Small and mid-sized fabrication shops weld brackets, frames and exhaust parts in batches. Manual welders are scarce, and seam quality varies from shift to shift. These shops buy through welding dealers, who install the machine and keep it running. They need a six-axis arc welding robot arm that stands on the shop floor, carries its own wire supply and MIG/MAG torch, and serves fixtures all round it.

The control cabinet stands apart. It supplies six servo axes from a 600 V bus and the brakes from 24 V, and it reads positions over RS-422. The air carries spatter, fume and grinding dust. The welding wire is live back to its spool and must never touch the robot's frame. A dealer's fitter must be able to change any motor, and to find any axis's reference again, on site with hand tools.

| Need | Target or limit |
|---|---|
| Payload at the flange | 6 kg, its centre up to 150 mm ahead and 100 mm off axis |
| Reach, first axis to wrist centre | 1,570 mm |
| Turn about the upright axis | at least one full turn |
| Wrist bend | at least ±110° |
| Speed | main axes 140°/s, wrist axes 300°/s |
| Repeatability | ±0.1 mm |
| Fixture height | 700 to 1,100 mm above the floor |
| Foot on the floor | within 700 × 800 mm |
| Mass with welding kit | at most 420 kg |
| Tool face | ISO 9409-1-40-4-M6 |
| Wire | 1.2 mm, on a 300 mm basket spool with 51 mm bore, 16 kg full |
| Welding current | 350 A at 60% duty |
| Torch collision | gives way below 80 N across the nozzle's tip, and stops the robot |
| Moving cables | 5 million working cycles |
| Volume | 400 a year |

## Design

**What the shoulder has to hold**

The second axis decides the size of this robot, because it lifts everything beyond it. I split the reach into 300 mm from the upright axis to the shoulder, a 650 mm link arm, and a forearm whose wrist centre lies 600 mm ahead of the elbow and 155 mm above it: 300 + 650 + √(600² + 155²) = 1,570 mm.

I estimate 20 kg for the link arm, 45 kg for the forearm with its motors, 13 kg for the wrist and 10 kg for a wire feeder. Stretched out level, with payload and full spool, the moment is (20 × 0.33 + 45 × 0.65 + 13 × 1.25 + 6 × 1.54 + 10 × 0.65 + 16 × 0.19) × 9.81 = about 695 Nm. The spool's carrier and the cables, about 6 kg at 0.4 m, add 24 Nm, which makes some 720 Nm. A 121:1 cycloidal reducer rated at 784 Nm has 8% in hand on these estimates, and an 8 Nm motor gives 968 Nm before losses. So I've drawn no counterbalance, but there is little to spare, and that settles three layout questions.

- **Wrist motors.** Three 3 kg motors at the wrist would make it simple, but would add about 65 Nm at the shoulder. They go by the elbow instead, two of them behind it, and drive through concentric shafts.
- **Spool.** At the elbow, 16 kg would cost 102 Nm. On the link arm, 192 mm above the shoulder axis, it costs 30 Nm.
- **Feeder.** This one does go on the forearm, and I accept its 64 Nm. On the column, the torch lead would have to span the whole moving arm, and wire pushes badly through a long lead.

The upright axis uses the same motor and reducer. The elbow has a 4.5 Nm motor and a 412 Nm reducer. Wrist and payload ask (13 × 0.6 + 6 × 0.89) × 9.81 = 129 Nm of it, and the feeder, some 0.35 m from the axis, at most 34 Nm more. The rest of the forearm lies near its axis. At 140°/s the main motors turn at 2,823 rpm, within their rated speed.

**Standing on the floor**

With its foot on the floor, the shoulder would be at 675 mm, below the lowest fixture. A 350 mm pedestal raises it to 1,025 mm. The pedestal is a welded S235 box with 5 mm walls, and its top is faced after welding so that the base sits flat. Stretched out, the arm tilts the base with 720 + 116 × 9.81 × 0.3 = 1,060 Nm, and in a hard stop the drive's peak of 1,960 Nm comes on top. With the column's own overhang I take 3,100 Nm. On three M20 bolts on a 436 mm circle, that is 3,100 / (1.5 × 0.218) = 9.5 kN on the worst one, which is light work for an M20. The robot's weight alone resists only 370 × 9.81 × 0.312 = 1,130 Nm, so the floor frame must be anchored through its six 22 mm holes before the arm first moves.

**More than one turn, with a hard stop**

A fixed dog and buffer can't allow a full turn, because both take up angle. I put a loose ring on the base's pillar. The dog pushes the ring's lug round until it meets one of two buffers under the column. The lug swings 34° each way, and half the dog plus half the lug takes 26°, so the stop comes at 180 + 34 − 26 = 188°, 3° past the software limit.

The cables must follow that turn. Two looms lie in opposed rolling loops round the pillar, inside a sheet drum. The arm's loom then climbs the outside of the link arm in a conduit and loops over the elbow, where a fitter can reach it.

**Three drives through one forearm**

The outer tube, 25 mm across, turns the fork through a 50:1 strain wave unit. The 18 mm tube inside it drives the wrist bend by mitre gears, a belt in the long cheek and an 80:1 unit. A 10 mm rod in the middle drives the flange through two mitre pairs, with a belt in the short cheek between them, and a 50:1 unit.

The payload's centre lies √(265² + 100²) = 283 mm from the bend axis, so it asks 59 N × 0.283 m = 17 Nm. The bend unit is rated at 24 Nm, and the roll axis at 50 Nm. The flange needs 59 × 0.1 = 6 Nm against 17 Nm. The 1 Nm motors have torque in hand on all three, so the reducers set the limits.

The rod turns at 659 × 50 / 6 = 5,490 rpm at full flange speed. A plain pinned rod between its inner bearings would whirl near there. Paired bearings in front, and a needle bearing with the motor coupling behind, hold its ends nearly straight. I estimate whirl at 9,800 rpm, and the first wrist must prove it.

The two side motors slide 2 mm each way to tension their belts. In the fork an eccentric idler does that. The gears run in oil, so each shaft that leaves a gear room has a lip seal.

**Making 400 a year**

The column, link arm, forearm, fork and swivel housing are A356 sand castings, cored and then milled. They need closed hollow sections with bosses where the reducers sit. Welding them would mean many pieces and distortion at the bores, and 400 a year won't keep large dies busy. Static stress isn't the issue: the full 1,960 Nm peak on the link arm's narrowest box, 104 × 64 mm with 10 mm walls, gives 27 MPa, a third of A356's yield strength as cast. Fatigue at bosses and holes has still to be worked out. The depth is there for stiffness. The base is ductile iron GJS-600, because the stop dog is cast on it.

Sheet parts are laser-cut and bent, and the connection box is cast. Gear shafts, bearing cartridges and pulleys are turned. Motors, reducers, bearings, belts, mitre gears, wire drive, torch and shock sensor are bought.

No joint has two round close fits. A pilot or one dowel sets the place, and where the angle must be exact, a diamond pin sets it.

**Live wire and supply**

The wire drive stands on a 5 mm acetal plate with insulating bushes. The wire conduit's couplings sit in bushes too, the spool has a plastic hub, and the torch is clamped in an insulating sleeve. At 60% duty, 350 A heats a cable like 350 × √0.6 = 271 A, so the feeder's internal lead is 70 mm². Earth leads of 10 mm² bridge the main joints. A board in the connection box reads the six resolvers and talks RS-422; the motors take the 600 V bus, their brakes 24 V.

**Building and servicing it**

Assembly runs upward: pedestal, base, stop ring, first reducer, column, link arm, forearm. The wrist is built on the bench and slid in from the front. Each axis has a gauge cartridge over a V-notch, so a fitter finds its reference with a dial gauge. Four motors come off from outside, after the arm is propped and, at shoulder and elbow, the reducer's oil is drained. The belts and nut plates of the two side motors lie behind the motor plate, so for those that plate must come off first.

**Check against the brief**

- Payload: the drives hold it at elbow and wrist. At the shoulder it isn't shown: about 720 of 784 Nm is too close on estimated masses. Before release I must weigh the parts and work out the worst pose; past 784 Nm, the axis needs a larger reducer or a counterbalance. Whether the reducers' bearings take the tilting moment is to be tested.
- Reach: met, 1,570 mm.
- Turn: 370° for the robot and its own looms. How far the hose package from the welding set follows is to be tested, and the buyer must still say where its spring balancer can hang.
- Wrist bend: ±130° for the bare wrist. With the torch on, its body and lead narrow that in some positions of the flange; how far must be worked out, then tested.
- Speed: met by the drives, 156°/s on the main axes and at least 343°/s at the wrist.
- Repeatability: to be tested.
- Fixture height: met. With the flange facing down, the wrist centre is 0.32 m above the seam. Over a seam at 1,100 mm it still reaches 1,508 mm out, and over one at 700 mm nearly the full 1,570 mm.
- Foot: met, 624 × 710 mm. The connection box overhangs it on one side.
- Mass: 370 kg estimated with the spool nearly empty, about 380 kg with it full; to be weighed.
- Tool face, wire and spool: met, with four M6 on a 40 mm circle, rolls grooved for 1.2 mm and a 51 mm hub.
- Welding current: the torch is rated for 350 A; how warm torch and lead get at 60% duty is to be tested.
- Live wire: insulated at drive, couplings, spool and torch. Between spool and conduit it runs bare, though, and a loose turn could touch the link arm: an insulating spool cover must be drawn before release, and the whole proved with an insulation test.
- Spatter, fume and dust: lip seals, O-rings and a gasket guard gears and connection box; the spool cover must guard the wire. To be tested.
- Collision: on the sensor's rating, 10 Nm at a lever of 0.145 m is 69 N across the nozzle's tip. The torch's weight and its lead's pull can add to that and must be worked out: past 1.6 Nm, the sensor needs a softer spring. Its contact opens the stop circuit.
- Cable life: missed as the looms lie now, and my main worry. Near the ends of the first three axes the looms bend tighter than such cables are usually given, worst at the clamp under the column. I can't count on 5 million cycles that way: before the life test, clamps and loops must be relaid so that every bend keeps to the cable maker's least moving radius, and the drum may have to grow for it. Each clamp's place, each loom's free length and the drum's size have still to be worked out over the full travel of the three axes.
- Service: met, with the two side motors the slow ones.
- Volume: the processes suit it; not costed.

Two more points stay open. With the welding kit on, the controller must keep the elbow from folding back past about 0°, where feeder and hoses near the column. And if the stretched arm runs into the first axis's stop with no braking at all, ring and dog will yield at their roots. I expect them not to break, but the ring and buffer must then be changed and the dog inspected. If they did break, the arm would swing on and tear its 600 V looms, so before release the energy they can take must be worked out, and a crash test at full speed, reach and load must prove that they stop it. If they don't, they must be made stronger, which may cost some of the 10° beyond a full turn.

I haven't yet drawn the relaid looms or the spool cover in the model below, and I won't release the robot without them.

design.py (build123d, millimetres) builds the pieces and their assembly, and ends with product, the parts list, where each made piece names the folder of its shop programs. Its other words: bodies: what moves as one, the first standing still; joins: how the copies of a body hold; joints: a tree, each at 0 in the pose drawn; stops: copies that meet at the end of a range; couples: gears, screws, belts and cables; followers: pushed along until they touch; cables: drawn only; order: each copy with the way it comes from, and how far; show: about six seconds of the product at work; stands: false if it is held, hung or bolted down; mounted: what a wall, door or bench holds; pushed: stays until it is moved on; yearly: how many are made in a year; spec: the ratings, loads, sizes and flows of such a product; drives: what moves each axis; tools: tool points with their payload; harnesses: wires and cables with their ends, holds and runs, cut to length. Part 1 of 6:

FILE: design.py
"""Six-axis arc welding robot, 6 kg payload and 1570 mm reach, on its pedestal, with wire feeder, spool and torch."""

import math
from collections import namedtuple
from functools import cache

from build123d import *


# ---------------------------------------------------------------- axes and pose
PEDESTAL_H = 350
A2_OUT, A2_UP = 300, 675
LINK_L = 650
ARM_UP, ARM_L = 155, 600
HAND_L = 115
BASE_TURN, LEAN, DIP, ROLL = 61, 24, 67, 72  # base against column, link arm from upright, forearm from level, axis 4

# ---------------------------------------------------------------- shop sizes
STOCK, DRAFT, LEAD_IN, EDGE_BREAK = 3, 2, 0.5, 0.3  # broken edges
SEAL_LEAD, SEAL_SLOPE = {10: 0.75, 25: 1.25, 32: 1.5, 40: 1.5, 95: 2.25}, 25  # the cone that opens a seal's lip: off the radius of each shaft, and its angle, ISO 6194
RING_LEAD, RING_SLOPE, RING_GROOVE = 1.2, 30, (3.4, 2)  # the mouth that an O-ring enters, and width and depth of its groove
PLAY, PILOT_PLAY, PRESS, SLIDE = 0.04, 0.02, 0.01, 0.01  # off a pin that runs, off a pilot in its seat, off the seat of a ball bearing, and off the shaft in a floating one
DIAMOND_GRIP, DIAMOND_PLAY, DIAMOND_LAND = 0.015, 0.03, 1 / 6  # on a diamond pin's shank, off its head, and the width of its lands in diameters: its hole may lie 0.09 nearer or further
PITCH = {3: 0.5, 4: 0.7, 5: 0.8, 6: 1, 8: 1.25, 10: 1.5, 12: 1.75, 16: 2, 20: 2.5}
CLEAR = {3: 3.4, 4: 4.5, 5: 5.5, 6: 6.6, 8: 9, 10: 11, 12: 13.5, 20: 22}
HEAD = {3: 5.5, 4: 7, 5: 8.5, 6: 10, 8: 13, 10: 16, 12: 18}  # ISO 4762
KEY = {3: 2.5, 4: 3, 5: 4, 6: 5, 8: 6, 10: 8, 12: 10}
SUNK = {3: 6.5, 4: 8, 5: 10, 6: 11, 8: 15, 10: 18, 12: 20}
WASHER = {8: (8.4, 16, 1.6), 10: (10.5, 20, 2)}  # ISO 7089

# Machined features. Places and heights are in the plane of their side, whose z points out of the piece.
Seat = namedtuple("Seat", "name at d floor top inner", defaults=[0])  # round face or pocket; inner: what it leaves alone
Fit = namedtuple("Fit", "name at d floor top inner sealed", defaults=[0, False])  # fine bore with a lead-in; inner: the hole before it; sealed: an O-ring enters it
Flat = namedtuple("Flat", "name at size floor top")
Slot = namedtuple("Slot", "name at d floor top")  # at: the centres of its two ends
Notch = namedtuple("Notch", "name at top")  # the V that a gauge pin drops into; at: its two ends
Drilled = namedtuple("Drilled", "name at d top depth")
Reamed = namedtuple("Reamed", "name at d top depth")
Tapped = namedtuple("Tapped", "name at d top depth")
Setup = namedtuple("Setup", "name plane features")
MIDDLE = [(0, 0)]
FLAT_R, NOTCH_DEEP = 10, 0.8


def polar(r, angle, about=(0, 0)):
    return (about[0] + r * math.cos(math.radians(angle)), about[1] + r * math.sin(math.radians(angle)))


def beside(r, left, angle, about=(0, 0)):
    return polar(left, angle + 90, polar(r, angle, about))


def ring(d, count, start=0, about=(0, 0)):
    return [polar(d / 2, start + 360 * k / count, about) for k in range(count)]


def grid(xs, ys):
    return [(x, y) for x in xs for y in ys]


def facing(z_dir, origin=(0, 0, 0), x_dir=None):
    return Plane(origin, x_dir or ((0, 1, 0) if abs(z_dir[0]) == 1 else (1, 0, 0)), z_dir)


def flipped(plane):
    return Plane(plane.origin, plane.x_dir, -plane.z_dir)


def radial(angle, z=0):
    return Plane((0, 0, z), (0, 0, 1), (*polar(1, angle), 0))


UP, DOWN = facing((0, 0, 1)), facing((0, 0, -1))  # places are (x, y) and (x, -y)
NEAR, FAR = facing((0, -1, 0)), facing((0, 1, 0))  # (x, z) and (x, -z)
REAR, FRONT = facing((1, 0, 0)), facing((-1, 0, 0))  # (y, z) and (y, -z)


def tap_drill(d):
    return round(d - PITCH[d] + 0.01, 1)


def drill_depth(hole):
    return hole.depth + 2 * PITCH[hole.d]


def mouth(fit):
    """Width and angle of a fine bore's lead-in."""
    return (RING_LEAD, RING_SLOPE) if fit.sealed else (LEAD_IN, 45)


def lip_lead(d, end, way=1):
    """The cone at the end of a seal's track as (radius, height) points; way: where the track lies from there."""
    off = SEAL_LEAD[round(d)]
    return [(d / 2 - off, end), (d / 2, end + way * off / math.tan(math.radians(SEAL_SLOPE)))][::way]


def ring_groove(bore, face):
    return Seat("O-ring groove", MIDDLE, bore + 2 * RING_GROOVE[0], face - RING_GROOVE[1], face, bore)


# ---------------------------------------------------------------- motors and main reducers
Servo = namedtuple("Servo", "side length plate pilot circle screw shaft reach key")  # key: width, and height over the shaft, DIN 6885
BIG_MOTOR = Servo(155, 205, 13, 130, 165, 10, 24, 19, (8, 3))
MID_MOTOR = Servo(112, 192, 11, 95, 130, 8, 19, 19, (6, 2.5))
SMALL_MOTOR = Servo(72, 172, 8, 60, 75, 5, 14, 26, (5, 2))
PILOT_H = 2.5
SOCKET_BACK, SOCKET_H, SOCKET_D = (78, 24), 14, 23  # power and resolver sockets, M23 x 1, from the motor's end
PLUG_UP, PLUG_L, PLUG_IN = 17, 78, 10

# Depths are from the motor's flange
Cyclo = namedtuple("Cyclo", "d circle screw pilot hub out_circle out_screw out_count sleeve seal room wall start seat flange end length")
BIG_GEAR = Cyclo(222, 204, 8, 190, 160, 124, 10, 12, 40, 55, 146, 16, 32, 48, 72, 88, 98)
MID_GEAR = Cyclo(190, 175, 8, 160, 130, 96, 10, 12, 32, 47, 114, 14, 30, 45, 69, 82, 90)
CASE_SCREWS, CARRIER_BORE, CENTRE_RING, SEAL_WASHER = 16, 28, 36, (6.7, 11, 1)
PINION_D, PINION_Z, SEAL_Z, SEAL_W = 22, (21, 29), 11, 7
OIL_GAP, OUT_PILOT, CORD = 3, 3, 2.5
RING_SUNK = RING_GROOVE[1] - CORD / 2
OIL_ANGLES = {1: 90, 2: 0, 3: 90}  # axis 2, and axis 3 with the arm level, have the filler at the top and the drain at the bottom
THROUGH_BOLTS = [polar(BIG_GEAR.out_circle / 2, a + b) for a in (60, 180, 300) for b in (-12, 12)]
LINK_FACE = 70
PILLAR_H = 369
A1_PLANE = Plane((0, 0, PILLAR_H + BIG_GEAR.length), (0, -1, 0), (0, 0, 1))
A2_PLANE = Plane((-A2_OUT, LINK_FACE - BIG_GEAR.length, A2_UP), (0, 0, -1), (0, -1, 0))
A3_PLANE = Plane((0, LINK_FACE - MID_GEAR.length, 0), (-1, 0, 0), (0, -1, 0))
CARRIER_PIN, CARRIER_PIN_R = (10, 30), 32  # dowels each link to its reducer
# Two buffers stand against the sides of a dog, at radius r. Each leans by that angle, and so meets its abutment squarely.
Stop = namedtuple("Stop", "r d length lean face stud depth")
A2_STOP, A3_STOP = Stop(138, 42, 50, 20, 56, 8, 15), Stop(114, 30, 25, 15.5, 54, 8, 10)
A1_RANGE, A2_RANGE, A3_RANGE, OVERRUN = (-185, 185), (-155, 35), (-130, 154), 3  # software limits, and from there to the buffers
CLAMP_SIZE, CLAMP_SCREWS, CLAMP_SEAT, TWIN_PITCH, LOOM_D, CONDUIT_D = (60, 30, 42), 44, 34, 31, (18, 23), 34  # looms of column and arm
Gauge = namedtuple("Gauge", "d thread length cap high")  # length: from its seat to the tip of its pin at rest
MAIN_GAUGE, WRIST_GAUGE, FLANGE_GAUGE = Gauge(8, 9, 63, 15, 14), Gauge(5, 8, 17.5, 8, 5), Gauge(5, 4, 5.5, 8, 5)
SHOULDER_GAUGE = MAIN_GAUGE._replace(length=75)


def motor_holes(motor):
    return ring(motor.circle, 4, 45)


def motor_pad(motor):
    return motor.circle + 2 * motor.screw + 8


def case_holes(gear):
    return ring(gear.circle, CASE_SCREWS, 180 / CASE_SCREWS)


def out_holes(gear, about=(0, 0)):
    return ring(gear.out_circle, gear.out_count, 30, about)


def oil_holes(motor, axis):
    return ring(motor.side + 17, 2, OIL_ANGLES[axis])


def clamp_holes(about, angle=0):
    return ring(CLAMP_SCREWS, 2, angle, about)


def motor_face(motor, gear, axis, d=None):
    return [Seat("motor face", MIDDLE, d or motor_pad(motor), 0, STOCK + 4 * bool(d)),
            Fit("motor pilot", MIDDLE, motor.pilot, -PILOT_H - 0.5, 0),
            Fit("seal seat", MIDDLE, gear.seal, -SEAL_Z, -PILOT_H - 0.5),
            Seat("input bore", MIDDLE, gear.sleeve + 6, -gear.wall - 1, -SEAL_Z),
            Tapped("motor screws", motor_holes(motor), motor.screw, 0, 2 * motor.screw),
            Tapped("oil plugs", oil_holes(motor, axis), 8, 0, gear.start + STOCK)]


def reducer_face(gear, high, through=False):
    return [Seat("reducer face", MIDDLE, gear.d + 3, gear.seat, gear.seat + high, gear.pilot - 12),
            Fit("reducer pilot", MIDDLE, gear.pilot, gear.start - OIL_GAP, gear.seat, gear.room - 6, sealed=True),
            Drilled("case screws", case_holes(gear), CLEAR[gear.screw], gear.seat, gear.seat + 1) if through else
            Tapped("case screws", case_holes(gear), gear.screw, gear.seat, 2 * gear.screw + 2)]


def gear_room(gear):
    """The cored room behind a reducer's seat, as (radius, height) from the motor's flange."""
    r, step = gear.pilot / 2 - STOCK, -gear.start + OIL_GAP - STOCK
    return [(0, -gear.wall), (gear.room / 2 - 1, -gear.wall, 3), (gear.room / 2, step), (r - 1, step), (r, -gear.seat - STOCK)]


# ---------------------------------------------------------------- pedestal and base
PEDESTAL_L, PEDESTAL_W, TOP_T, TOP_STOCK, WALL_T, WALL_IN = 524, 690, 18, 2, 5, 6
FRAME_T, FRAME_W, ANCHOR_D = 12, 100, 22
WALL_H = PEDESTAL_H - TOP_T - FRAME_T
LONG_WALL, SHORT_WALL = PEDESTAL_W - 2 * WALL_IN, PEDESTAL_L - 2 * WALL_IN - 2 * WALL_T
ANCHORS = grid((-PEDESTAL_L / 2 - 20, PEDESTAL_L / 2 + 20), (-300, 0, 300))
VENT_D = 60
FOOT_R, FOOT_H, LUG_R, LUG_H, FLOOR_Z = 193, 45, 36, 27, 62
FOOT_BOLTS = ring(436, 3, 180)
FOOT_DRAINS, FOOT_PINS, FOOT_PIN = ring(340, 4), ring(340, 2, 90), (12, 30)
DRUM_R, DRUM_T, DRUM_TOP, DRUM_ARC = 184, 2, 360, 179.5
DRUM_SCREWS, DRUM_SCREW_Z = (-80, -30, 30, 80), 54
NOTCH_ARC, NOTCH_H = 44, 90
PILLAR_R, PILLAR_WALL, PILLAR_LID = (99, 93), 12, 48
OIL_DRAIN, DRAIN_PLUG_R = radial(120, PILLAR_H - 22), 93
# Axis 1 turns more than once round: the dog on the pillar halts a trailing ring, whose lug then meets one of the column's two buffers
TRAIL_Z, TRAIL_T, TRAIL_SEAT, TRAIL_R, TRAIL_PLAY = 363.5, 28, 170, 102.5, 0.6
TRAIL_RECESS, TRAIL_FLANGE = BIG_GEAR.pilot + 2, 15  # its flange lies under the reducer's case, and its rim stands round it
TRAIL_LUG_R, TRAIL_LUG_ARC, TRAIL_ROOT, TRAIL_SWING = 158, 16, 5.5, 34
BASE_DOG_R, BASE_DOG_ARC = (104.5, 115), 36
DOG_RELIEF, RELIEF_MILL = 2.5, 16  # the dog's inner corners are cut back at 45 degrees to clear the roots of the ring's lug
DOG_RELIEFS = [[beside(DOG_RELIEF - RELIEF_MILL / 2, left, side * (BASE_DOG_ARC / 2 - 45), polar(BASE_DOG_R[0], side * BASE_DOG_ARC / 2)) for left in (-4, 4)] for side in (1, -1)]
SEAT_FLOOR, SEAT_TOP = TRAIL_Z - TRAIL_PLAY / 2 - PILLAR_H, TRAIL_Z + TRAIL_T - PILLAR_H
LOOP_R, BASE_CLAMPS, TWIN_CLAMP_Z = 149, (45, -45), 362  # the two cable loops of axis 1
BOX_X, BOX_Y, BOX_Z, BOX_WALL = (196, 336), (-76, 224), (6, 276), 6
BOX_PAD_W, BOX_SCREWS = 124, grid((-40, 0, 40), [30])
BOX_PINS, SMALL_PIN = grid((-54, 54), [25]), (6, 12)
BRACKET = [(BOX_X[0], 244), (BOX_X[0], 295), (206, 325), (206, 376)]  # its top edge carries the notch of axis 1
BRACKET_T, BRACKET_W, BRACKET_SCREWS, BRACKET_PINS = 4, 84, grid((-20, 20), [254]), grid((-34, 34), [254])
BRACKET_GRIP = 0.03  # its diamond pin sits in a through hole in aluminium
STUD_AT, LID_CAP_AT, LID_CAP_D = (186, 44), (78, 24), 20
BOX_SPLIT, LID_T = 124, 3
BRIDGE_W, GASKET_T, LID_SPACER = 20, 3, (5.3, 10, 2)  # the spacers let the foam be squeezed by a third
EARTH_WASHER, STUD_WASHER, EARTH_LUG_T, LID_STUD_AT = (5.3, 10, 0.6), (8.4, 15, 0.8), 1, (96, 250)
EARTH_POSTS = [(174, 70), (200, 70), (160, 244), (90, 36)]  # for the leads to socket, stud, lid and column
LID_SCREWS = grid((BOX_Y[0] + 9, BOX_SPLIT - 9), (BOX_Z[0] + 9, BOX_Z[1] - 9))
PANEL_SCREWS = grid((BOX_SPLIT + 9, BOX_Y[1] - 9), (BOX_Z[0] + 9, BOX_Z[1] - 9))
ENTRY_AT, ENTRY_D, ENTRY_PITCH = (0, 97), 76, 30
BOARD_SIZE, BOARD_AT, BOARD_X = (150, 90, 1.6), (22, 198), 212
BOARD_HOLES = grid((-70, 0, 70), (-40, 40))
RESOLVER_HEADERS, DATA_HEADER = [(x, -32) for x in range(-55, 56, 22)], (-58, 16)
DATA_NETS = ["+24V", "GND", "OUT_A", "OUT_B", "IN_A", "IN_B", "GND"]
MOTOR_SOCKET_AT, DATA_SOCKET_AT = (174, 170), (272, 200)
SOCKET_CUT, SOCKET_HOLES = (35, 86), grid((-16, 16), (-51.5, 51.5))  # panel cut-out of a size 16 B bulkhead housing
POWER_ROWS, POWER_D = [13 * (axis - 3.5) for axis in range(1, 7)], (9, 9, 7.4, 7.4, 7.4, 7.4)  # each motor cable's place behind the socket, and its clip
SCREEN_BAR = Plane((-8, 0, -44)).rotated((0, 25, 0))
DATA_PLANE = facing((0, -1, 0), (DATA_SOCKET_AT[0], BOX_Y[0], DATA_SOCKET_AT[1]))


def resolver_nets(axis):
    return [f"{winding}{axis}{end}" for winding in ("EXC", "SIN", "COS") for end in "PN"] + [f"TEMP{axis}", "GND", "SCREEN"]


BASE_SIDES = [
    Setup("sole", DOWN, [Seat("sole", MIDDLE, 2 * FOOT_R + 10, 0, STOCK, 290),
                        Flat("lug soles", [(-190, 0), (95, 160), (95, -160)], (150, 146), 0, STOCK),
                        Flat("pad sole", [(FOOT_R - 4, 0)], (40, BOX_PAD_W + 20), 0, STOCK),
                        Drilled("foot bolts", FOOT_BOLTS, CLEAR[20], 0, LUG_H + 4),
                        Drilled("drain holes", FOOT_DRAINS, CLEAR[8], 0, FLOOR_Z + 1),
                        Reamed("locating pins", FOOT_PINS, FOOT_PIN[0], 0, 18)]),
    Setup("pillar", Plane((0, 0, PILLAR_H)), [Seat("ring seat", MIDDLE, 2 * BASE_DOG_R[0], SEAT_FLOOR, SEAT_TOP, TRAIL_SEAT),
                                             *[Slot("dog relief", ends, RELIEF_MILL, SEAT_FLOOR, SEAT_TOP) for ends in DOG_RELIEFS],
                                             Seat("pillar top", MIDDLE, TRAIL_SEAT + 4, OUT_PILOT, OUT_PILOT + STOCK),
                                             Fit("carrier pilot", MIDDLE, BIG_GEAR.hub, 0, OUT_PILOT),
                                             Tapped("carrier bolts", THROUGH_BOLTS, 12, 0, 27),
                                             Reamed("carrier pin", [(CARRIER_PIN_R, 0)], CARRIER_PIN[0], 0, CARRIER_PIN[1] / 2),
                                             Drilled("oil way", MIDDLE, tap_drill(12), 0, 27),
                                             Seat("drum seat", MIDDLE, 2 * DRUM_R + 60, FOOT_H - PILLAR_H, FLOOR_Z - PILLAR_H, 2 * DRUM_R),
                                             Seat("washer faces", FOOT_BOLTS, 42, LUG_H - PILLAR_H, LUG_H + STOCK - PILLAR_H)]),
    Setup("box pad", REAR, [Flat("box pad", [(0, FOOT_H / 2)], (BOX_PAD_W + 20, FOOT_H + 20), BOX_X[0], BOX_X[0] + 2 * STOCK),
                            Tapped("box screws", BOX_SCREWS, 8, BOX_X[0], 17), Reamed("box pins", BOX_PINS, SMALL_PIN[0], BOX_X[0], SMALL_PIN[1] / 2)])]
BASE_JIG = [Setup("clamp", UP, [Tapped("cable clamp", clamp_holes(polar(LOOP_R, a), a), 6, FLOOR_Z, 13) for a in BASE_CLAMPS]),
            Setup("drain", OIL_DRAIN, [Tapped("drain plug", MIDDLE, 12, DRAIN_PLUG_R + 1, 14), Drilled("oil way", MIDDLE, tap_drill(12), DRAIN_PLUG_R + 1, DRAIN_PLUG_R - 2)]),
            *[Setup("drum", radial(a + turn, DRUM_SCREW_Z), [Tapped("drum screw", MIDDLE, 5, DRUM_R, 10)]) for turn in (0, 180) for a in DRUM_SCREWS]]
BOX_MIDDLE = (sum(BOX_Y) / 2, sum(BOX_Z) / 2)
BOX_SIZE = (BOX_Y[1] - BOX_Y[0], BOX_Z[1] - BOX_Z[0])
BOARD_POSTS = [(BOARD_AT[0] + y, BOARD_AT[1] + z) for y, z in BOARD_HOLES]
BOX_SIDES = [
    Setup("rim", REAR, [Flat("rim", [BOX_MIDDLE], (BOX_SIZE[0] + 20, BOX_SIZE[1] + 20), BOX_X[1], BOX_X[1] + STOCK),
                       Seat("screw faces", BOX_SCREWS + BRACKET_SCREWS, 18, BOX_X[0] + BOX_WALL, BOX_X[0] + BOX_WALL + 2),
                       Seat("board and earth posts", BOARD_POSTS + EARTH_POSTS, 18, BOARD_X, BOARD_X + 2),
                        Tapped("lid screws", LID_SCREWS + PANEL_SCREWS, 5, BOX_X[1], 11)]),
    Setup("back", FRONT, [Flat("back", [(BOX_MIDDLE[0], -BOX_MIDDLE[1])], (BOX_SIZE[0] + 20, BOX_SIZE[1] + 20), -BOX_X[0], STOCK - BOX_X[0]),
                         Seat("cable entry", [(ENTRY_AT[0], -ENTRY_AT[1])], ENTRY_D, -BOX_X[0] - BOX_WALL - 3, -BOX_X[0]),
                         Drilled("box screws", [(y, -z) for y, z in BOX_SCREWS], CLEAR[8], -BOX_X[0], BOX_WALL + 1),
                         Drilled("bracket screws", [(y, -z) for y, z in BRACKET_SCREWS], CLEAR[6], -BOX_X[0], BOX_WALL + 1),
                         Reamed("box and bracket pins", [(y, -z) for y, z in BOX_PINS + BRACKET_PINS], SMALL_PIN[0], -BOX_X[0], BOX_WALL + 3)]),
    Setup("data socket", DATA_PLANE, [Flat("socket face", MIDDLE, (56, 130), 0, STOCK + 2),
                                     Flat("socket window", MIDDLE, SOCKET_CUT, -12, 0),
                                     Tapped("socket screws", SOCKET_HOLES, 4, 0, 11)])]
BOX_JIG = [Setup("board", REAR, [Tapped("board screws", BOARD_POSTS, 3, BOARD_X, 8), Tapped("earth screws", EARTH_POSTS, 5, BOARD_X, 9)])]

# ---------------------------------------------------------------- column
A2_AT = (-A2_OUT, A2_UP)
SKIRT_Z, DECK_R = 362, 254
DECK = [(0, SKIRT_Z), (230, SKIRT_Z), (234, 405, 4), (DECK_R, 407, 4), (DECK_R, 425, 6), (0, 457)]
DECK_ROOM = [(122, 416), (128, 429, 5), (224, 417, 8), (221, SKIRT_Z)]
TUB_R, TUB_WALL, TUB_NOSE, TUB_TOP, TUB_SLOPE = 117, 7, (-112, 40), 560, 15
DRAIN_AT, DRAIN_SIZE = (69, 498), (30, 52)
CHANNEL_Z, CHANNEL_R = 528, 13
RING_R, RIM_W, HUB_R = 166, 11, 115
CHEEK_Y, WEB_Y, RIM_Y = (-24, 48), (-10, 6), 14
STRUT = [polar(RING_R - 1, 222, A2_AT), (-246, 418), (-98, 418), (-98, 615), polar(RING_R - 1, 18, A2_AT)]
STRUT_POCKET = [(-372, 546), (-252, 444), (-160, 444), (-160, 565), (-208, 584), (-262, 548)]
SMALL_POCKET = [(-172, 690), (-172, 612), (-112, 612), (-142, 690)]
RIB = [(-412, 560), (-243, 418), (-226, 422), (-403, 571)]
RIB_SPREAD = 66
LIMIT_R, LIMIT_D, LIMIT_HOLES = A2_STOP.r, 18, (22.5, 45, 67.5, 112.5, 135, 157.5, 180)
KNOBS, KNOB_D, KNOB_L = (20, 108, 198), 18, 22
HOOD = [(-38, 412), (-38, 500), (62, 412)]
HOOD_ROOF = [(-40, 492, 3), (-30, 514, 10), (78, 412), (50, 412)]
HOOD_NOTCH, HOOD_R = [(-37, 404), (-37, 440), (14, 440), (54, 404)], 233
HOOD_ROOM = [(-60, 445), (-60, 508), (84, 383), (8, 383)]
HOOD_Y, HOOD_ROOM_Y = -90, (-200, -128)
GROMMET_D, GROMMET_L = 42, 16
SPOUT_PLANE = Plane((-70, 176, 462), (0, 1, 0), (-1, 0, 1))  # where the arm's conduit leaves the deck
SPOUT, SPOUT_ROOM, SPOUT_ROOM_W = [(-114, 418), (-43, 489, 8), (78, 418)], [(-74.2, 435.1), (-43.1, 466.2), (88, 383), (-22, 383)], 46
FIXTURE_AT, GAUGE_AT, DECK_PAD_Z, DECK_BOSS_Z = (-160, 106), (204, 0), 440, 404
DECK_EARTH_AT, EARTH_PITCH = (-170, 150), 22
DECK_EARTHS = ring(EARTH_PITCH, 2, 90, DECK_EARTH_AT)
TUB_BOSS, TUB_BOSS_D, SKIRT_MARK = radial(55, 500), 34, 261
A2_GAUGE_SCREWS = grid([-LIMIT_R], (-14, 14))
DECK_HOLES = [("fixture hole", FIXTURE_AT), ("gauge", GAUGE_AT)]
EYE_AT, EYE_Z, GAUGE_PAD_W, A2_GAUGE_Y = (-A2_OUT, -4), A2_UP + RING_R + 7, 36, -20
BLOCK_BUFFER, BLOCK_BUFFER_R, BLOCK_SCREW, BLOCK_FLOOR = (42, 50, 40), 137, (0, 38), 12
BLOCK_ANGLE, POCKET_R, POCKET_ARC = TRAIL_SWING + TRAIL_LUG_ARC / 2, (117, 161, 178), 150
BLOCK_PLACES = [Rot(0, 0, 180 + side * BLOCK_ANGLE) * Pos(BLOCK_BUFFER_R, 0, TRAIL_Z) * Rot(0, 0, 90 - 90 * side) for side in (1, -1)]
BLOCK_SCREWS = [tuple((place * Pos(*BLOCK_SCREW)).position)[:2] for place in BLOCK_PLACES]
TRACK_Y, ABUTMENT_Y = 41, 83
ABUTMENTS = [[beside(r, side * (A2_STOP.length / 2 + back), 180 + limit + side * (OVERRUN + A2_STOP.lean), A2_AT) for r, back in ((113, 0), (162, 0), (156, 40), (106, 40))]
             for side, limit in zip((-1, 1), A2_RANGE)]


def in_plane(plane, points):
    """Places given as (x, z), in a plane that is square to y."""
    return [tuple(plane.to_local_coords(Vector(x, 0, z)))[:2] for x, z in points]


A2_BACK = flipped(A2_PLANE)
A2_Y = A2_PLANE.origin.Y
A2_PAD_Z = A2_Y - CHEEK_Y[0] - 1
COLUMN_SIDES = [
    Setup("axis 1 reducer", flipped(A1_PLANE), [*reducer_face(BIG_GEAR, STOCK, through=True),
                                               *[Drilled(name, [(-y, -x)], tap_drill(8), A1_PLANE.origin.Z - DECK_BOSS_Z, 39) for name, (x, y) in DECK_HOLES],
                                               Slot("skirt mark", [polar(r, 270 - SKIRT_MARK) for r in (215, 237)], 10, A1_PLANE.origin.Z - SKIRT_Z - 4, A1_PLANE.origin.Z - SKIRT_Z)]),
    Setup("axis 1 motor", A1_PLANE, [*motor_face(BIG_MOTOR, BIG_GEAR, 1, 2 * (TUB_R - TUB_WALL) - 1),
                                    Slot("earth face", [(-y, x) for x, y in DECK_EARTHS], 26, DECK_PAD_Z - A1_PLANE.origin.Z, DECK_PAD_Z + 2 - A1_PLANE.origin.Z)]),
    Setup("axis 2 reducer", A2_BACK, reducer_face(BIG_GEAR, STOCK)),
    Setup("axis 2 motor", A2_PLANE, [*motor_face(BIG_MOTOR, BIG_GEAR, 2),
                                    Seat("limiter holes", in_plane(A2_PLANE, [polar(LIMIT_R, a, A2_AT) for a in LIMIT_HOLES]), LIMIT_D, A2_Y - WEB_Y[1] - 2, A2_Y - WEB_Y[0]),
                                    Slot("eye pad", ring(GAUGE_PAD_W + 10, 2, 90, (A2_UP - EYE_Z - 10, 0)), 20, A2_Y - RIM_Y - 1, A2_Y - CHEEK_Y[0]),
                                    Seat("gauge face", [(-LIMIT_R, 0)], 20, A2_Y - A2_GAUGE_Y, A2_Y - CHEEK_Y[0]),
                                    Tapped("gauge", [(-LIMIT_R, 0)], 8, A2_Y - A2_GAUGE_Y, RIM_Y - A2_GAUGE_Y + 3)])]
COLUMN_JIG = [Setup("underside", DOWN, [Tapped("twin clamp", [(LOOP_R, 0)], 6, -TWIN_CLAMP_Z, 13), Tapped("buffer screws", BLOCK_SCREWS, 8, -TRAIL_Z - BLOCK_BUFFER[2], 15)]),
              Setup("top", UP, [*[Tapped(name, [at], 8, DECK_PAD_Z, 24) for name, at in DECK_HOLES], Tapped("lifting eye", [EYE_AT], 12, EYE_Z, 23),
                                Tapped("earth screws", DECK_EARTHS, 5, DECK_PAD_Z, 9)]),
              Setup("gauge pad", A2_PLANE, [Tapped("gauge screws", A2_GAUGE_SCREWS, 4, A2_PAD_Z, 8)])]

# ---------------------------------------------------------------- link arm
LINK_IN, LINK_PARTING, LINK_OUT, LINK_WALL, LINK_EDGE = 86, 122, 162, 10, 14
LINK_ROWS = [(30, 84, 158), (280, 70, 158), (510, 56, 154), (LINK_L - 20, 52, 150)]  # height, half width, outer face
HEAD_R = (96, 86)
HEAD_ROOM_R, HEAD_FLOOR = (75, 61), 98
CAP_D, CAP_T, CAP_HOLES = (182, 162), 2, (ring(168, 6), ring(146, 6))
SADDLE_SCREWS, SADDLE_Y = grid((-52, 52), (196, 262)), 85
LINK_CLAMPS = (135, 390)
LINK_EARTHS = [(-28, 500), (28, 500), (-40, 335)]  # for the leads to column, arm and spool plate
LINK_VENTS = [(0, 205), (0, LINK_L - 190)]  # they also take the fixture's screws
HEAD_AT = ((0, 0), (0, LINK_L))
DOGS, DOG_WALL = [(A2_STOP, HEAD_AT[0], 90), (A3_STOP, HEAD_AT[1], -90)], 24


def dog_side(dog, side, out, off=0):
    """A point beside a dog: out from its buffer's axis, and off its milled side."""
    stop, about, angle = dog
    return beside(stop.r + out, side * (off - stop.length / 2), angle + side * stop.lean, about)


def buffer_seat(dog, side):
    (x, z), (u, w) = dog_side(dog, side, 0), polar(1, dog[2] + side * (dog[0].lean + 90))
    return Plane((x, dog[0].face + dog[0].d / 2, z), (0, 1, 0), (u, 0, w))


def dog_features(dog):
    stop, about, angle = dog
    face, reach = -stop.face, stop.d / 2 + 8
    return [Flat("dog face", [polar(stop.r, angle, about)], (2 * stop.d + 10, stop.d + 24), face, face + STOCK),
            *[Slot("dog side", [dog_side(dog, side, out, 10) for out in (-reach + 4, reach)], 20, -LINK_IN, face) for side in (1, -1)],
            Notch("reference notch", [polar(stop.r + out, angle, about) for out in (-reach, reach)], face)]


SHOULDER_BUFFER = (A2_STOP.d, A2_STOP.length, LINK_IN - A2_STOP.face)
SHOULDER_BUFFERS = [buffer_seat(DOGS[0], side).location * Plane((-A2_STOP.d / 2, 0, A2_STOP.length), (0, -1, 0), (1, 0, 0)).location for side in (1, -1)]
SHOULDER_SCREWS = [tuple((place * Pos(*BLOCK_SCREW)).position)[::2] for place in SHOULDER_BUFFERS]
LINK_SIDES = [
    Setup("heads", NEAR, [feature for at, r, gear in zip(HEAD_AT, HEAD_R, (BIG_GEAR, MID_GEAR)) for feature in (
        Seat("head face", [at], 2 * r + 4, OUT_PILOT - LINK_FACE, OUT_PILOT + STOCK - LINK_FACE),
        Fit("carrier pilot", [at], gear.hub, -LINK_FACE, OUT_PILOT - LINK_FACE),
        Drilled("carrier screws", out_holes(gear, at), CLEAR[gear.out_screw], -LINK_FACE, HEAD_FLOOR - LINK_FACE + 1),
        Reamed("carrier pin", [polar(CARRIER_PIN_R, 0, at)], CARRIER_PIN[0], -LINK_FACE, CARRIER_PIN[1] / 2))]
        + [Seat("saddle pads", SADDLE_SCREWS, 26, -SADDLE_Y, STOCK - SADDLE_Y), *dog_features(DOGS[0]), *dog_features(DOGS[1])]),
    Setup("caps", FAR, [feature for (x, z), r, room, gear in zip(HEAD_AT, HEAD_R, HEAD_ROOM_R, (BIG_GEAR, MID_GEAR)) for feature in (
        Seat("cap face", [(x, -z)], 2 * r + 4, LINK_OUT, LINK_OUT + STOCK, 2 * room - 4),
        Seat("screw faces", out_holes(gear, (x, -z)), WASHER[gear.out_screw][1] + 1, HEAD_FLOOR - 2, HEAD_FLOOR + 2))]
        + [Flat("clamp pads", [(0, -z) for z in LINK_CLAMPS], (80, 46), LINK_OUT, LINK_OUT + STOCK), Seat("earth faces", in_plane(FAR, LINK_EARTHS), 24, LINK_OUT, LINK_OUT + STOCK)])]
LINK_VENT_JIG = [Setup("outer vents", FAR, [Drilled("vents", in_plane(FAR, LINK_VENTS), CLEAR[8], LINK_OUT, LINK_OUT - LINK_PARTING)]),
                 Setup("inner vents", NEAR, [Drilled("vents", LINK_VENTS, CLEAR[8], -LINK_IN, LINK_PARTING - LINK_IN)])]
LINK_JIG = [Setup("saddle", NEAR, [Tapped("saddle screws", SADDLE_SCREWS, 8, -SADDLE_Y, 15), Tapped("buffer screws", SHOULDER_SCREWS, A2_STOP.stud, -LINK_IN, A2_STOP.depth)]),
            *[Setup("dog", buffer_seat(DOGS[1], side), [Tapped("buffer stud", MIDDLE, A3_STOP.stud, 0, A3_STOP.depth + 1)]) for side in (1, -1)],
            Setup("outside", FAR, [*[Tapped("cap screws", [(x, y - z) for x, y in places], 5, LINK_OUT, 9.5) for places, (_, z) in zip(CAP_HOLES, HEAD_AT)],
                                  *[Tapped("conduit clamp", clamp_holes((0, -z)), 6, LINK_OUT, 13) for z in LINK_CLAMPS],
                                  Tapped("earth screws", in_plane(FAR, LINK_EARTHS), 5, LINK_OUT, 9)])]

# ---------------------------------------------------------------- arm, about axis 3, with x to the rear
ARM_ROWS = [(52, 52, 50, 14), (-190, 52, 50, 14), (-240, 52, 50, 34)]  # x, half height, half width, edge radius
ARM_WALL = 8
ARM_END, ARM_FLANGE_T, WRIST_D, WRIST_PILOT = -365, 11, 116, 64
WRIST_SCREW_R, WRIST_SLANT, WRIST_PIN = 52.5, 12, [polar(50, 112.5)]  # the screws lean outward, so that a driver passes the beam
WRIST_SCREWS = [Rot(0, 0, a) * Pos(WRIST_SCREW_R, 0, ARM_FLANGE_T) * Rot(0, WRIST_SLANT, 0) for a in (-45, 0, 45, 135, 180, 225)]
FLANGE_BACK = [(r, ARM_END + ARM_FLANGE_T + (WRIST_SCREW_R - r) * math.tan(math.radians(WRIST_SLANT))) for r in (46.5, WRIST_D / 2)]
ARM_NOSE = [(0, -230), (49.5, -230), (49.5, -266, 2), (46.5, -271, 3), (*FLANGE_BACK[0], 1), FLANGE_BACK[1], (WRIST_D / 2, ARM_END - STOCK), (0, ARM_END - STOCK)]
BELT_BOX_X, BELT_BOX_Y, BELT_BOX_H, BELT_BOX_R = (46, 107), (-146, 52), 86, 10
BELT_ROOM_X, BELT_ROOM_Y, BELT_ROOM_H = 58, (-140, 40), 64
SIDE_MOTOR_Y, PLATE_T = -105, 11
MOTOR_SLIDE, NUT_PLATE, NUT_PLATE_BORE = 2, (62, 61, 5), 50  # the side motors slide this far each way to tension their belts
SLIDE_ENDS, SLIDE_SCREWS = ring(2 * MOTOR_SLIDE, 2, about=(SIDE_MOTOR_Y, 0)), ring(SMALL_MOTOR.circle, 4, 45, (SIDE_MOTOR_Y, 0))
SLIDE_HOLE = SMALL_MOTOR.screw + 2 * MOTOR_SLIDE
PLATE_SCREWS = grid((-139, -52, 38), (-37, 37))
PLATE_PINS, PLATE_PIN = [(46, -20), (-63, 37)], (5, 20)  # they keep the plate's bearing seat and motor pilot on the arm's axis
PORT_X, PORT_D = 83, 32
DISC_R, DISC_Y, DISC_FACE, STEP_R = 122, 15, 45, 99
ELBOW = [(0, STOCK), (motor_pad(MID_MOTOR) / 2 - 2, STOCK), (80, -12, 4), (90, -15, 3), (91, -21, 2), (STEP_R - 1, -21, 3), (STEP_R, -35, 3), (DISC_R, -35, 4),
         (DISC_R - 1, A3_PLANE.origin.Y - DISC_FACE - STOCK), (0, A3_PLANE.origin.Y - DISC_FACE - STOCK)]  # the outer step covers the case screws' holes
LUG, LUG_Y, LUG_HOLE = [(-90, 12), (-178, 22), (-186, 116), (-60, 116)], 22, (-148, 52)
BADGE_AT, BADGE_SIZE = (-172, ARM_UP), (100, 56)
FEEDER_Z, FEEDER_SCREWS = 210, grid((-160, 20), (-28, 28))
POST_AT, POST_Y, CLIP_D, CLIP_DROP = (-10, 109), -104, 19, 20
STOP_BLOCK, STOP_BLOCK_R, STOP_PIN, STOP_SCREWS, STOP_SEAT = (30, 35), 113, [(-4, 0)], grid([-4], (-15, 15)), 26.5
STOP_ANGLE, STOP_MITRE = 180 - sum(A3_RANGE) / 2, 180 - (A3_RANGE[1] - A3_RANGE[0]) / 2 - OVERRUN - A3_STOP.lean
STOP_HALF = (STOP_BLOCK_R * math.sin(math.radians(STOP_MITRE)) - A3_STOP.length / 2) / math.cos(math.radians(STOP_MITRE))
STOP_SIDES = [Setup("top", UP, [Seat("counterbores", STOP_SCREWS, SUNK[8], STOP_SEAT, STOP_BLOCK[1]), Drilled("screws", STOP_SCREWS, CLEAR[8], STOP_SEAT, STOP_SEAT + 0.5),
                                Reamed("dowel", STOP_PIN, CARRIER_PIN[0], STOP_BLOCK[1], STOP_BLOCK[1] + 1)])]
STOP_HOLES = [beside(STOP_BLOCK_R + x, y, STOP_ANGLE) for x, y in STOP_PIN + STOP_SCREWS]
A3_GAUGE, A3_GAUGE_Y = polar(110, -90), -10
A3_GAUGE_SCREWS, A3_PAD_Y = [polar(r, -103) for r in (105, 114)], DISC_Y - 7
LUG_EARTH, BEAM_EARTH, BEAM_EARTH_Y = (-136, 88), (-180, 160), 56  # for the leads to link arm and feeder
TIE_HOLES = [(-168, 88), polar(110, 44), polar(110, -135)]  # they also take the fixture's screws
A3_BACK = flipped(A3_PLANE)
A3_Y = A3_PLANE.origin.Y
ARM_AXIS = Plane((0, 0, ARM_UP), (0, 1, 0), (1, 0, 0))
PULLEY_BEARING, NECK_BEARING, SWIVEL_BEARING = (30, 42, 7), (25, 37, 7), (50, 65, 7)  # 61806, 6805, 61810
SHAFT_BEARING, ROD_BEARING, GEAR_BEARING, HUB_BEARING = (10, 22, 6), (10, 19, 5), (10, 15, 4), (25, 32, 4)  # 6900, 6800, 6700, 6705
ARM_SIDES = [
    Setup("axis 3 reducer", A3_BACK, [Seat("disc", MIDDLE, 2 * DISC_R + 4, DISC_FACE - A3_Y, DISC_FACE - A3_Y + 6, MID_GEAR.d - 12),
                                     *reducer_face(MID_GEAR, DISC_FACE - A3_Y - MID_GEAR.seat),
                                     Tapped("stop screws", in_plane(A3_BACK, STOP_HOLES[1:]), 8, DISC_FACE - A3_Y, 20),
                                     Reamed("stop pin", in_plane(A3_BACK, STOP_HOLES[:1]), CARRIER_PIN[0], DISC_FACE - A3_Y, CARRIER_PIN[1] / 2),
                                     Drilled("gauge", in_plane(A3_BACK, [A3_GAUGE]), 7, DISC_FACE - A3_Y, DISC_FACE - A3_GAUGE_Y - 13),
                                     Seat("cable eye", in_plane(A3_BACK, [LUG_HOLE]), GROMMET_D, LUG_Y - A3_Y - 1, LUG_Y - A3_Y + GROMMET_L),
                                     Seat("earth face", in_plane(A3_BACK, [BEAM_EARTH]), 20, BEAM_EARTH_Y - A3_Y, BEAM_EARTH_Y + 2 - A3_Y)]),
    Setup("axis 3 motor", A3_PLANE, [*motor_face(MID_MOTOR, MID_GEAR, 3),
                                    Seat("gauge face", in_plane(A3_PLANE, [A3_GAUGE]), 26, A3_Y - A3_GAUGE_Y, A3_Y - A3_GAUGE_Y + 2),
                                    Tapped("gauge", in_plane(A3_PLANE, [A3_GAUGE]), 8, A3_Y - A3_GAUGE_Y, 11),
                                    Seat("belt port", in_plane(A3_PLANE, [(PORT_X, ARM_UP)]), PORT_D, A3_Y - BELT_ROOM_Y[0] - 1, A3_Y - BELT_BOX_Y[0]),
                                    Seat("earth face", in_plane(A3_PLANE, [LUG_EARTH]), 20, A3_Y - LUG_Y + 4, A3_Y - LUG_Y + 6),
                                    Tapped("cable clip", in_plane(A3_PLANE, [POST_AT]), 4, A3_Y - POST_Y, 10)]),
    Setup("top", UP, [Flat("feeder pads", [(x, 0) for x in (-160, 20)], (44, 100), FEEDER_Z, FEEDER_Z + STOCK + 2),
                     Tapped("feeder screws", FEEDER_SCREWS, 8, FEEDER_Z, 17),
                     Flat("front motor face", [(BELT_BOX_X[0] - 11, -108)], (22, 100), ARM_UP - 46, ARM_UP + 46)]),
    Setup("belt box", ARM_AXIS, [Flat("plate face", [(sum(BELT_BOX_Y) / 2, 0)], (216, 104), BELT_BOX_X[1], BELT_BOX_X[1] + 2 * STOCK),
                                Slot("front motor slide", SLIDE_ENDS, SMALL_MOTOR.pilot + 0.2, BELT_BOX_X[0] - 1, BELT_ROOM_X),
                                Fit("pulley bearings", MIDDLE, PULLEY_BEARING[1] - PRESS, BELT_ROOM_X - 2 * PULLEY_BEARING[2], BELT_ROOM_X),
                                Seat("shaft bore", MIDDLE, 38, 34, BELT_ROOM_X - 2 * PULLEY_BEARING[2]),
                                Tapped("plate screws", PLATE_SCREWS, 5, BELT_BOX_X[1], 15),
                                Reamed("plate pins", PLATE_PINS, PLATE_PIN[0], BELT_BOX_X[1], PLATE_PIN[1] / 2)]),
    Setup("wrist flange", flipped(ARM_AXIS), [Seat("flange", MIDDLE, WRIST_D + 4, -ARM_END, -ARM_END + STOCK),
                                             Fit("wrist pilot", MIDDLE, WRIST_PILOT, -ARM_END - 6, -ARM_END),
                                             Reamed("wrist pin", [(y, -z) for y, z in WRIST_PIN], SMALL_PIN[0], -ARM_END, 6.5)])]
ARM_TIE_JIG = [Setup("ties", FAR, [Drilled("tie holes", in_plane(FAR, TIE_HOLES), tap_drill(8), DISC_FACE + STOCK, DISC_FACE + STOCK - DISC_Y + 2)])]
FRONT_MOTOR_PLANE = Plane((BELT_BOX_X[0], SIDE_MOTOR_Y, ARM_UP), (0, -1, 0), (-1, 0, 0))
ARM_JIG = [Setup("front motor", FRONT_MOTOR_PLANE, [Drilled("motor screws", motor_holes(SMALL_MOTOR), SLIDE_HOLE, 0, BELT_ROOM_X - BELT_BOX_X[0] + 1)]),
           Setup("near side", NEAR, [Tapped("earth screw", [LUG_EARTH], 5, 4 - LUG_Y, 9), Tapped("gauge screws", A3_GAUGE_SCREWS, 4, -A3_PAD_Y, 8)]),
           Setup("far side", FAR, [Tapped("earth screw", in_plane(FAR, [BEAM_EARTH]), 5, BEAM_EARTH_Y, 9)]),
           *[Setup("wrist flange", Plane(ARM_AXIS.offset(ARM_END).location * place), [Drilled("wrist screw", MIDDLE, CLEAR[5], 0, ARM_FLANGE_T + 2)]) for place in WRIST_SCREWS]]
NUT_PLATE_JIG = [Setup("face", UP, [Tapped("motor screws", motor_holes(SMALL_MOTOR), SMALL_MOTOR.screw, NUT_PLATE[2], NUT_PLATE[2] + 2)])]

PLATE_SIDES = [
    Setup("inside", DOWN, [Fit("pulley bearing", MIDDLE, PULLEY_BEARING[1] - PRESS, -PULLEY_BEARING[2], 0), Seat("shaft bore", MIDDLE, 38, -PLATE_T - 0.5, -PULLEY_BEARING[2]),
                           Reamed("plate pins", [(y, -z) for y, z in PLATE_PINS], PLATE_PIN[0], 0, PLATE_T + 1)]),
    Setup("motors", UP, [Fit("motor pilot", MIDDLE, SMALL_MOTOR.pilot, PLATE_T - PILOT_H - 0.2, PLATE_T),
                        Slot("motor slide", SLIDE_ENDS, SMALL_MOTOR.pilot + 0.2, -0.5, PLATE_T),
                        Tapped("motor screws", motor_holes(SMALL_MOTOR), SMALL_MOTOR.screw, PLATE_T, PLATE_T + 2),
                        Drilled("slide screws", SLIDE_SCREWS, SLIDE_HOLE, PLATE_T, PLATE_T + 0.5),
                        Drilled("plate screws", PLATE_SCREWS, CLEAR[5], PLATE_T, PLATE_T + 0.5)])]
BREATHER_AT = (0, PLATE_T / 2)
PLATE_JIG = [Setup("edge", FRONT, [Tapped("breather", [(0, -BREATHER_AT[1])], 5, -BELT_BOX_Y[0], 11)])]

# ---------------------------------------------------------------- wrist, about its centre, with x to the rear and y along axis 5
NECK_X, NECK_PILOT, NECK_CIRCLE, NECK_SEAT = 163, (50, 5), 82, 148
NECK_SCREWS, NECK_RECESSES = ([polar(NECK_CIRCLE / 2 + out, a + b) for a in (90, 270) for b in (-27, 0, 27)] for out in (0, 5))
NECK = [(0, 92), (24, 92), (44, 122, 30), (50, 150, 30), (50, NECK_X + 2 * STOCK), (0, NECK_X + 2 * STOCK)]
A5_CROSS, A6_CROSS = 125, 88
CHEEK_R, CHEEK_END_R, BRIDGE_R = 46, 36, 29
FORK_IN, FORK_OUT, COVER_H, COVER_WALL, COVER_SEAT, COVER_STOCK = 38, 54, 22, 5, 9, 4
COVER_ROOM_R = (41, 31)
CARTRIDGE_Z, CARTRIDGE_D, CARTRIDGE_SCREWS, CARTRIDGE_THREAD = (26, 36, 52), (36, 50), ring(43, 4, 45), 10  # from the gears' apex
FLAT_UNIT_D, FLAT_UNIT_Z = (70, 48, 52), (10, 24, 26)  # case, output and spigot of the axis 6 unit
SWIVEL_UNIT_D = (76, 62)  # flange and body of the axis 5 unit
FLAT_UNIT_SCREWS, SWIVEL_UNIT_SCREWS, SWIVEL_SCREWS, FLANGE_SCREWS = ring(62.5, 8, 22.5), ring(69, 8, 22.5), ring(28, 6), ring(40, 8, 22.5)
FLEXSPLINE, INPUT_BEARINGS, FLANGE_PIN, OUTPUT_PIN = (51, 9, 14), (2, 15), [(0, 17)], (5, 10)
SWIVEL_R, NOSE_X, SWIVEL_WALL, NOSE_PORT = 33, 62, 7, 57.5
SWIVEL_FACE = FORK_OUT - FLAT_UNIT_Z[2]
SWIVEL_PIN, SWIVEL_RING, NECK_RING = [(0, 15)], 38, 54  # O-rings close the oil rooms: round the swivel's screws and pin, and round the neck's pilot
GUARD_L = 14
TOOL_D, TOOL_RECESS, TOOL_SCREWS, TOOL_PIN = 50, 25, ring(40, 4, 45), [(20, 0)]  # ISO 9409-1-40-4-M6
FLANGE_L = HAND_L - NOSE_X - FLAT_UNIT_Z[2]
HOUSING_X, HOLLOW_UNIT_X, HOLLOW_UNIT_D = (166, ARM_L + ARM_END), (182, 215), (100, 95)
HOLLOW_UNIT_SCREWS, WRIST_SEAL_D = ring(82, 6, 30), 110
ROD_X = 71  # front bearing of the axis 6 rod
BELT_PITCH, BELT_W, BELT_T, BELT_TOOTH, GROOVE_R, GROOVE_DEEP, GROOVE_TIP = 5, 9, 1.7, 3.05, 1.65, 2.15, 0.5  # HTD 5M
SMALL_TEETH, BIG_TEETH = 20, 30
SMALL_PULLEY, BIG_PULLEY = (round(teeth * BELT_PITCH / math.pi - 1.14, 1) for teeth in (SMALL_TEETH, BIG_TEETH))
IDLER_D, IDLER_THROW, IDLER_SEAT, BELT_BEND = 32, 2, 7, {A5_CROSS: 17, A6_CROSS: 28}  # an eccentric idler, as large as the pulleys, bends one span of each fork belt by this angle
WRIST_PAD, WRIST_PAD_SEAT, A5_STOP = (40, 20, 6), 25, 131.4
WRIST_PADS = [Plane((A6_CROSS, 0, 0), (0, 1, 0), (x, 0, z)).offset(WRIST_PAD_SEAT) for x, z in (polar(1, side * (270 - A5_STOP)) for side in (1, -1))]
A4_GAUGE_R, A4_GAUGE_ANGLE, A5_GAUGE_X, A6_GAUGE_R = 56.5, 90, -41, 31  # the dial gauge of axis 4 lies over the fork, between its cheeks
A4_GAUGE = polar(A4_GAUGE_R, A4_GAUGE_ANGLE)
FORK_PORT, FORK_PORT_Z = (99, 0), 31  # filler and drain of the fork's gear room


def idler_at(cross, throw=0):
    bend, reach = math.radians(BELT_BEND[cross]), (SMALL_PULLEY + IDLER_D) / 2 + BELT_T
    return (cross / 2 + throw, (reach - cross / 2 * math.sin(bend)) / math.cos(bend))


def cover_holes(cross, out=0):
    r0, r1 = CHEEK_R - 4.5 + out, CHEEK_END_R - 4.5 + out
    half = [polar(r0, 135), *[(cross * share, r0 + (r1 - r0) * share) for share in (0.25, 0.75)], polar(r1, 45, (cross, 0))]
    return [(x, way * y) for way in (1, -1) for x, y in half]


def cheek_face(cross):
    return [Flat("cover face", [((cross - 10) / 2, 0)], (cross + 92, 104), FORK_OUT, FORK_OUT + STOCK + 1),
            Seat("cartridge face", [(cross, 0)], CARTRIDGE_D[1] + 1, CARTRIDGE_Z[1], FORK_OUT),
            Fit("cartridge bore", [(cross, 0)], CARTRIDGE_D[0], 6, CARTRIDGE_Z[1]),
            Tapped("idler screw", [idler_at(cross, IDLER_THROW)], 5, FORK_OUT, 10),
            Tapped("cover screws", cover_holes(cross), 3, FORK_OUT, 9)]


FORK_SIDES = [
    Setup("neck", REAR, [Seat("neck face", MIDDLE, 140, NECK_X, NECK_X + STOCK + 2),
                        Seat("gear room", MIDDLE, 34, ROD_X + ROD_BEARING[2], NECK_X),
                        Fit("output pilot", MIDDLE, NECK_PILOT[0], NECK_X - NECK_PILOT[1], NECK_X),
                        ring_groove(NECK_RING, NECK_X),
                        Fit("neck bearing", MIDDLE, NECK_BEARING[1] - PRESS, NECK_X - NECK_PILOT[1] - NECK_BEARING[2], NECK_X - NECK_PILOT[1]),
                        Seat("reamer run-out", MIDDLE, ROD_BEARING[1] - 0.25, ROD_X - 3, ROD_X + ROD_BEARING[2]),
                        Fit("rod bearing", MIDDLE, ROD_BEARING[1] - PRESS, ROD_X, ROD_X + ROD_BEARING[2]),
                        Drilled("neck screws", NECK_SCREWS, CLEAR[5], NECK_X, NECK_X - NECK_SEAT + 1),
                        Tapped("gauge", [A4_GAUGE], WRIST_GAUGE.d, NECK_X, NECK_X - NECK_SEAT + 5)]),
    Setup("long cheek", FAR, [*cheek_face(A5_CROSS),
                             Fit("axis 5 unit", MIDDLE, SWIVEL_UNIT_D[0], FORK_OUT - FLAT_UNIT_Z[0], FORK_OUT),
                             Seat("unit bore", MIDDLE, SWIVEL_UNIT_D[1] + 0.5, FORK_IN - 1, FORK_OUT - FLAT_UNIT_Z[0]),
                             Tapped("unit screws", SWIVEL_UNIT_SCREWS, 3, FORK_OUT - FLAT_UNIT_Z[0], 7)]),
    Setup("short cheek", NEAR, [*cheek_face(A6_CROSS),
                               Tapped("gauge", [(A5_GAUGE_X, 0)], WRIST_GAUGE.d, FORK_OUT, FORK_OUT - FORK_IN + 2),
                               Fit("swivel bearing", MIDDLE, SWIVEL_BEARING[1] - PRESS, CARTRIDGE_Z[2] - SWIVEL_BEARING[2] - 1, FORK_OUT),
                               Seat("trunnion bore", MIDDLE, 60, FORK_IN - 1, CARTRIDGE_Z[2] - SWIVEL_BEARING[2] - 1)]),
    Setup("neck screws", FRONT, [Seat("screw recesses", NECK_RECESSES, 20, -NECK_SEAT, -100), Seat("gauge seat", [(0, -A4_GAUGE_R)], 22, -NECK_SEAT, -100)])]
FORK_JIG = [*[Setup("port", side, [Tapped("oil port", [FORK_PORT], 5, FORK_PORT_Z, 16)]) for side in (UP, DOWN)],
            *[Setup("cheek", side, [Tapped("cartridge screws", [(cross + x, y) for x, y in CARTRIDGE_SCREWS], 3, CARTRIDGE_Z[1], CARTRIDGE_THREAD)])
              for side, cross in ((FAR, A5_CROSS), (NEAR, A6_CROSS))]]
SWIVEL_SIDES = [
    Setup("trunnion", NEAR, [Seat("trunnion face", MIDDLE, 100, CARTRIDGE_Z[1], CARTRIDGE_Z[1] + STOCK + 1),
                            Notch("reference notch", ring(12, 2, about=(A5_GAUGE_X, 0)), CARTRIDGE_Z[1]),
                            Fit("cartridge bore", MIDDLE, CARTRIDGE_D[0], SWIVEL_WALL - SWIVEL_FACE, CARTRIDGE_Z[1]),
                            Tapped("cartridge screws", CARTRIDGE_SCREWS, 3, CARTRIDGE_Z[1], CARTRIDGE_THREAD)]),
    Setup("axis 5 output", FAR, [Seat("unit face", MIDDLE, 2 * SWIVEL_R + 4, SWIVEL_FACE + 1.5, 36),
                                Fit("output pilot", MIDDLE, FLAT_UNIT_D[1], SWIVEL_FACE, SWIVEL_FACE + 1.5),
                                ring_groove(SWIVEL_RING, SWIVEL_FACE),
                                Drilled("output screws", SWIVEL_SCREWS, CLEAR[4], SWIVEL_FACE, SWIVEL_WALL + 1),
                                Reamed("output pin", SWIVEL_PIN, OUTPUT_PIN[0], SWIVEL_FACE, OUTPUT_PIN[1] / 2 + 0.5)]),
    Setup("nose", FRONT, [Seat("nose face", MIDDLE, FLAT_UNIT_D[0] + 4, NOSE_X, NOSE_X + STOCK + 1),
                         Fit("unit pilot", MIDDLE, FLAT_UNIT_D[2], CARTRIDGE_Z[1], NOSE_X),
                         Fit("cartridge bore", MIDDLE, CARTRIDGE_D[0], 6, CARTRIDGE_Z[1])])]
SWIVEL_JIG = [Setup("nose", FRONT, [Tapped("unit screws", FLAT_UNIT_SCREWS, 3, NOSE_X, 9), Tapped("cartridge screws", CARTRIDGE_SCREWS, 3, CARTRIDGE_Z[1], CARTRIDGE_THREAD)]),
              Setup("port", UP, [Tapped("grease port", [(-NOSE_PORT, 0)], 5, FLAT_UNIT_D[0] / 2, 11)]),
              *[Setup("port", side, [Tapped("oil port", MIDDLE, 5, SWIVEL_R, 17)]) for side in (UP, DOWN)]]
GAUGE_SCALLOP = {A5_CROSS: [], A6_CROSS: [(A5_GAUGE_X - 1.5, 0)]}


def cover_sides(cross):
    return [Setup("joint face", DOWN, [Flat("joint face", [((cross - 10) / 2, 0)], (cross + 96, 104), 0, COVER_STOCK),
                                      *[Seat("gauge recess", [at], 12, -COVER_SEAT, 0) for at in GAUGE_SCALLOP[cross]]]),
            Setup("outside", UP, [Seat("screw recesses", cover_holes(cross, 2.5), 12, COVER_SEAT, COVER_H),
                                 *[Seat("gauge recess", [at], 12, COVER_SEAT - 1, COVER_H) for at in GAUGE_SCALLOP[cross]],
                                 Drilled("cover screws", cover_holes(cross), CLEAR[3], COVER_SEAT, COVER_SEAT + 0.5)])]


# ---------------------------------------------------------------- wrist drive
# Splines, keys and cross pins carry the torque; a set screw only keeps its hub from sliding.
SET_SCREW, GEAR_PIN, SPLINE_M, SPLINE_PLAY = 4, (3, 16), 0.5, 0.02
BOND_GAP = 0.15  # over the teeth of a spline that is set in retaining compound: 0.05 at each flank
SPLINE_FLANK = ((-1.25, 0.35), (1, 0.11))  # height in modules, and half a tooth in pitches; straight flanks for involutes
GEAR_FLANK = ((-1.25, 0.29), (-0.5, 0.28), (0, 0.24), (1, 0.1))
SHAFT_D, SHAFT_Z = 10, (10, 66.8)
MODULE, MITRE_TEETH, MITRE_FACE, BACKLASH, MITRE_BACK, MITRE_PIN = 1.5, 20, 7, 0.1, 17.5, 21.5
Shaft = namedtuple("Shaft", "d bore start end splines pins", defaults=[()])
A4_PULLEY_X, A5_PULLEY_X, COUPLING_X, MOTOR_PULLEY_Z = 51, 114, 84, 4
A4_BELT_X, A5_BELT_X, WRIST_BELT_Y = 66, 90, 57.4
A4_TUBE = Shaft(25, 20, 227, ARM_L + 71, ((227, 252), (ARM_L + A4_PULLEY_X, ARM_L + 71)))
A5_TUBE = Shaft(18, 13, A5_CROSS + 21, ARM_L + 83, ((A5_CROSS + 21, A5_CROSS + 42), (ARM_L + 71, ARM_L + 83)))
A6_ROD = Shaft(SHAFT_D, 0, ROD_X - 2, ARM_L + 91, ((ARM_L + 83, ARM_L + 91),), [A6_CROSS + MITRE_PIN])
GEAR_SHAFT = Shaft(SHAFT_D, 0, *SHAFT_Z, ((CARTRIDGE_Z[2] + 5, SHAFT_Z[1]),), [MITRE_PIN])
# The needle bearing slides down a relieved bore from the tube's rear end, and is pressed only its own length, up to a shoulder. The rod would whirl at 9800 rpm, and runs at 5500.
NEEDLE_SEAT, NEEDLE_WAY, NEEDLE_X = 14, 14.1, A5_TUBE.end - 52
NEEDLE_BEARING, GEAR_BEARING_Z, ROD_SPACER = (SHAFT_D + PILOT_PLAY, NEEDLE_SEAT + 2 * PRESS, 12), 10, (SHAFT_D + 0.1, 12, 21)
NEEDLE_BORE = [(NEEDLE_WAY / 2 + 0.2, A5_TUBE.end), (NEEDLE_WAY / 2, A5_TUBE.end - 0.7), (NEEDLE_WAY / 2, NEEDLE_X + NEEDLE_BEARING[2] + 1),
               (NEEDLE_SEAT / 2, NEEDLE_X + NEEDLE_BEARING[2]), (NEEDLE_SEAT / 2, NEEDLE_X), (A5_TUBE.bore / 2, NEEDLE_X)]
ROD_SEAL, ROD_SEAL_Z, ROD_SEAL_GRIP = (SHAFT_D, 16, 4), 16, 0.03  # pressed into the hollow mitre gear, behind its bearing
SHAFT_SEAL, NECK_SEAL, SHAFT_SEAL_Z, NECK_SEAL_X = (SHAFT_D, 19), (NECK_BEARING[0], 35), 40, 166


def spline_bore(shaft):
    return shaft.d - 2 * SPLINE_M


Pulley = namedtuple("Pulley", "teeth outside inside grooves shaft rim", defaults=[None, None])  # without a splined shaft it is keyed to a motor's
Rim = namedtuple("Rim", "d bore screws")  # a pulley's second flange
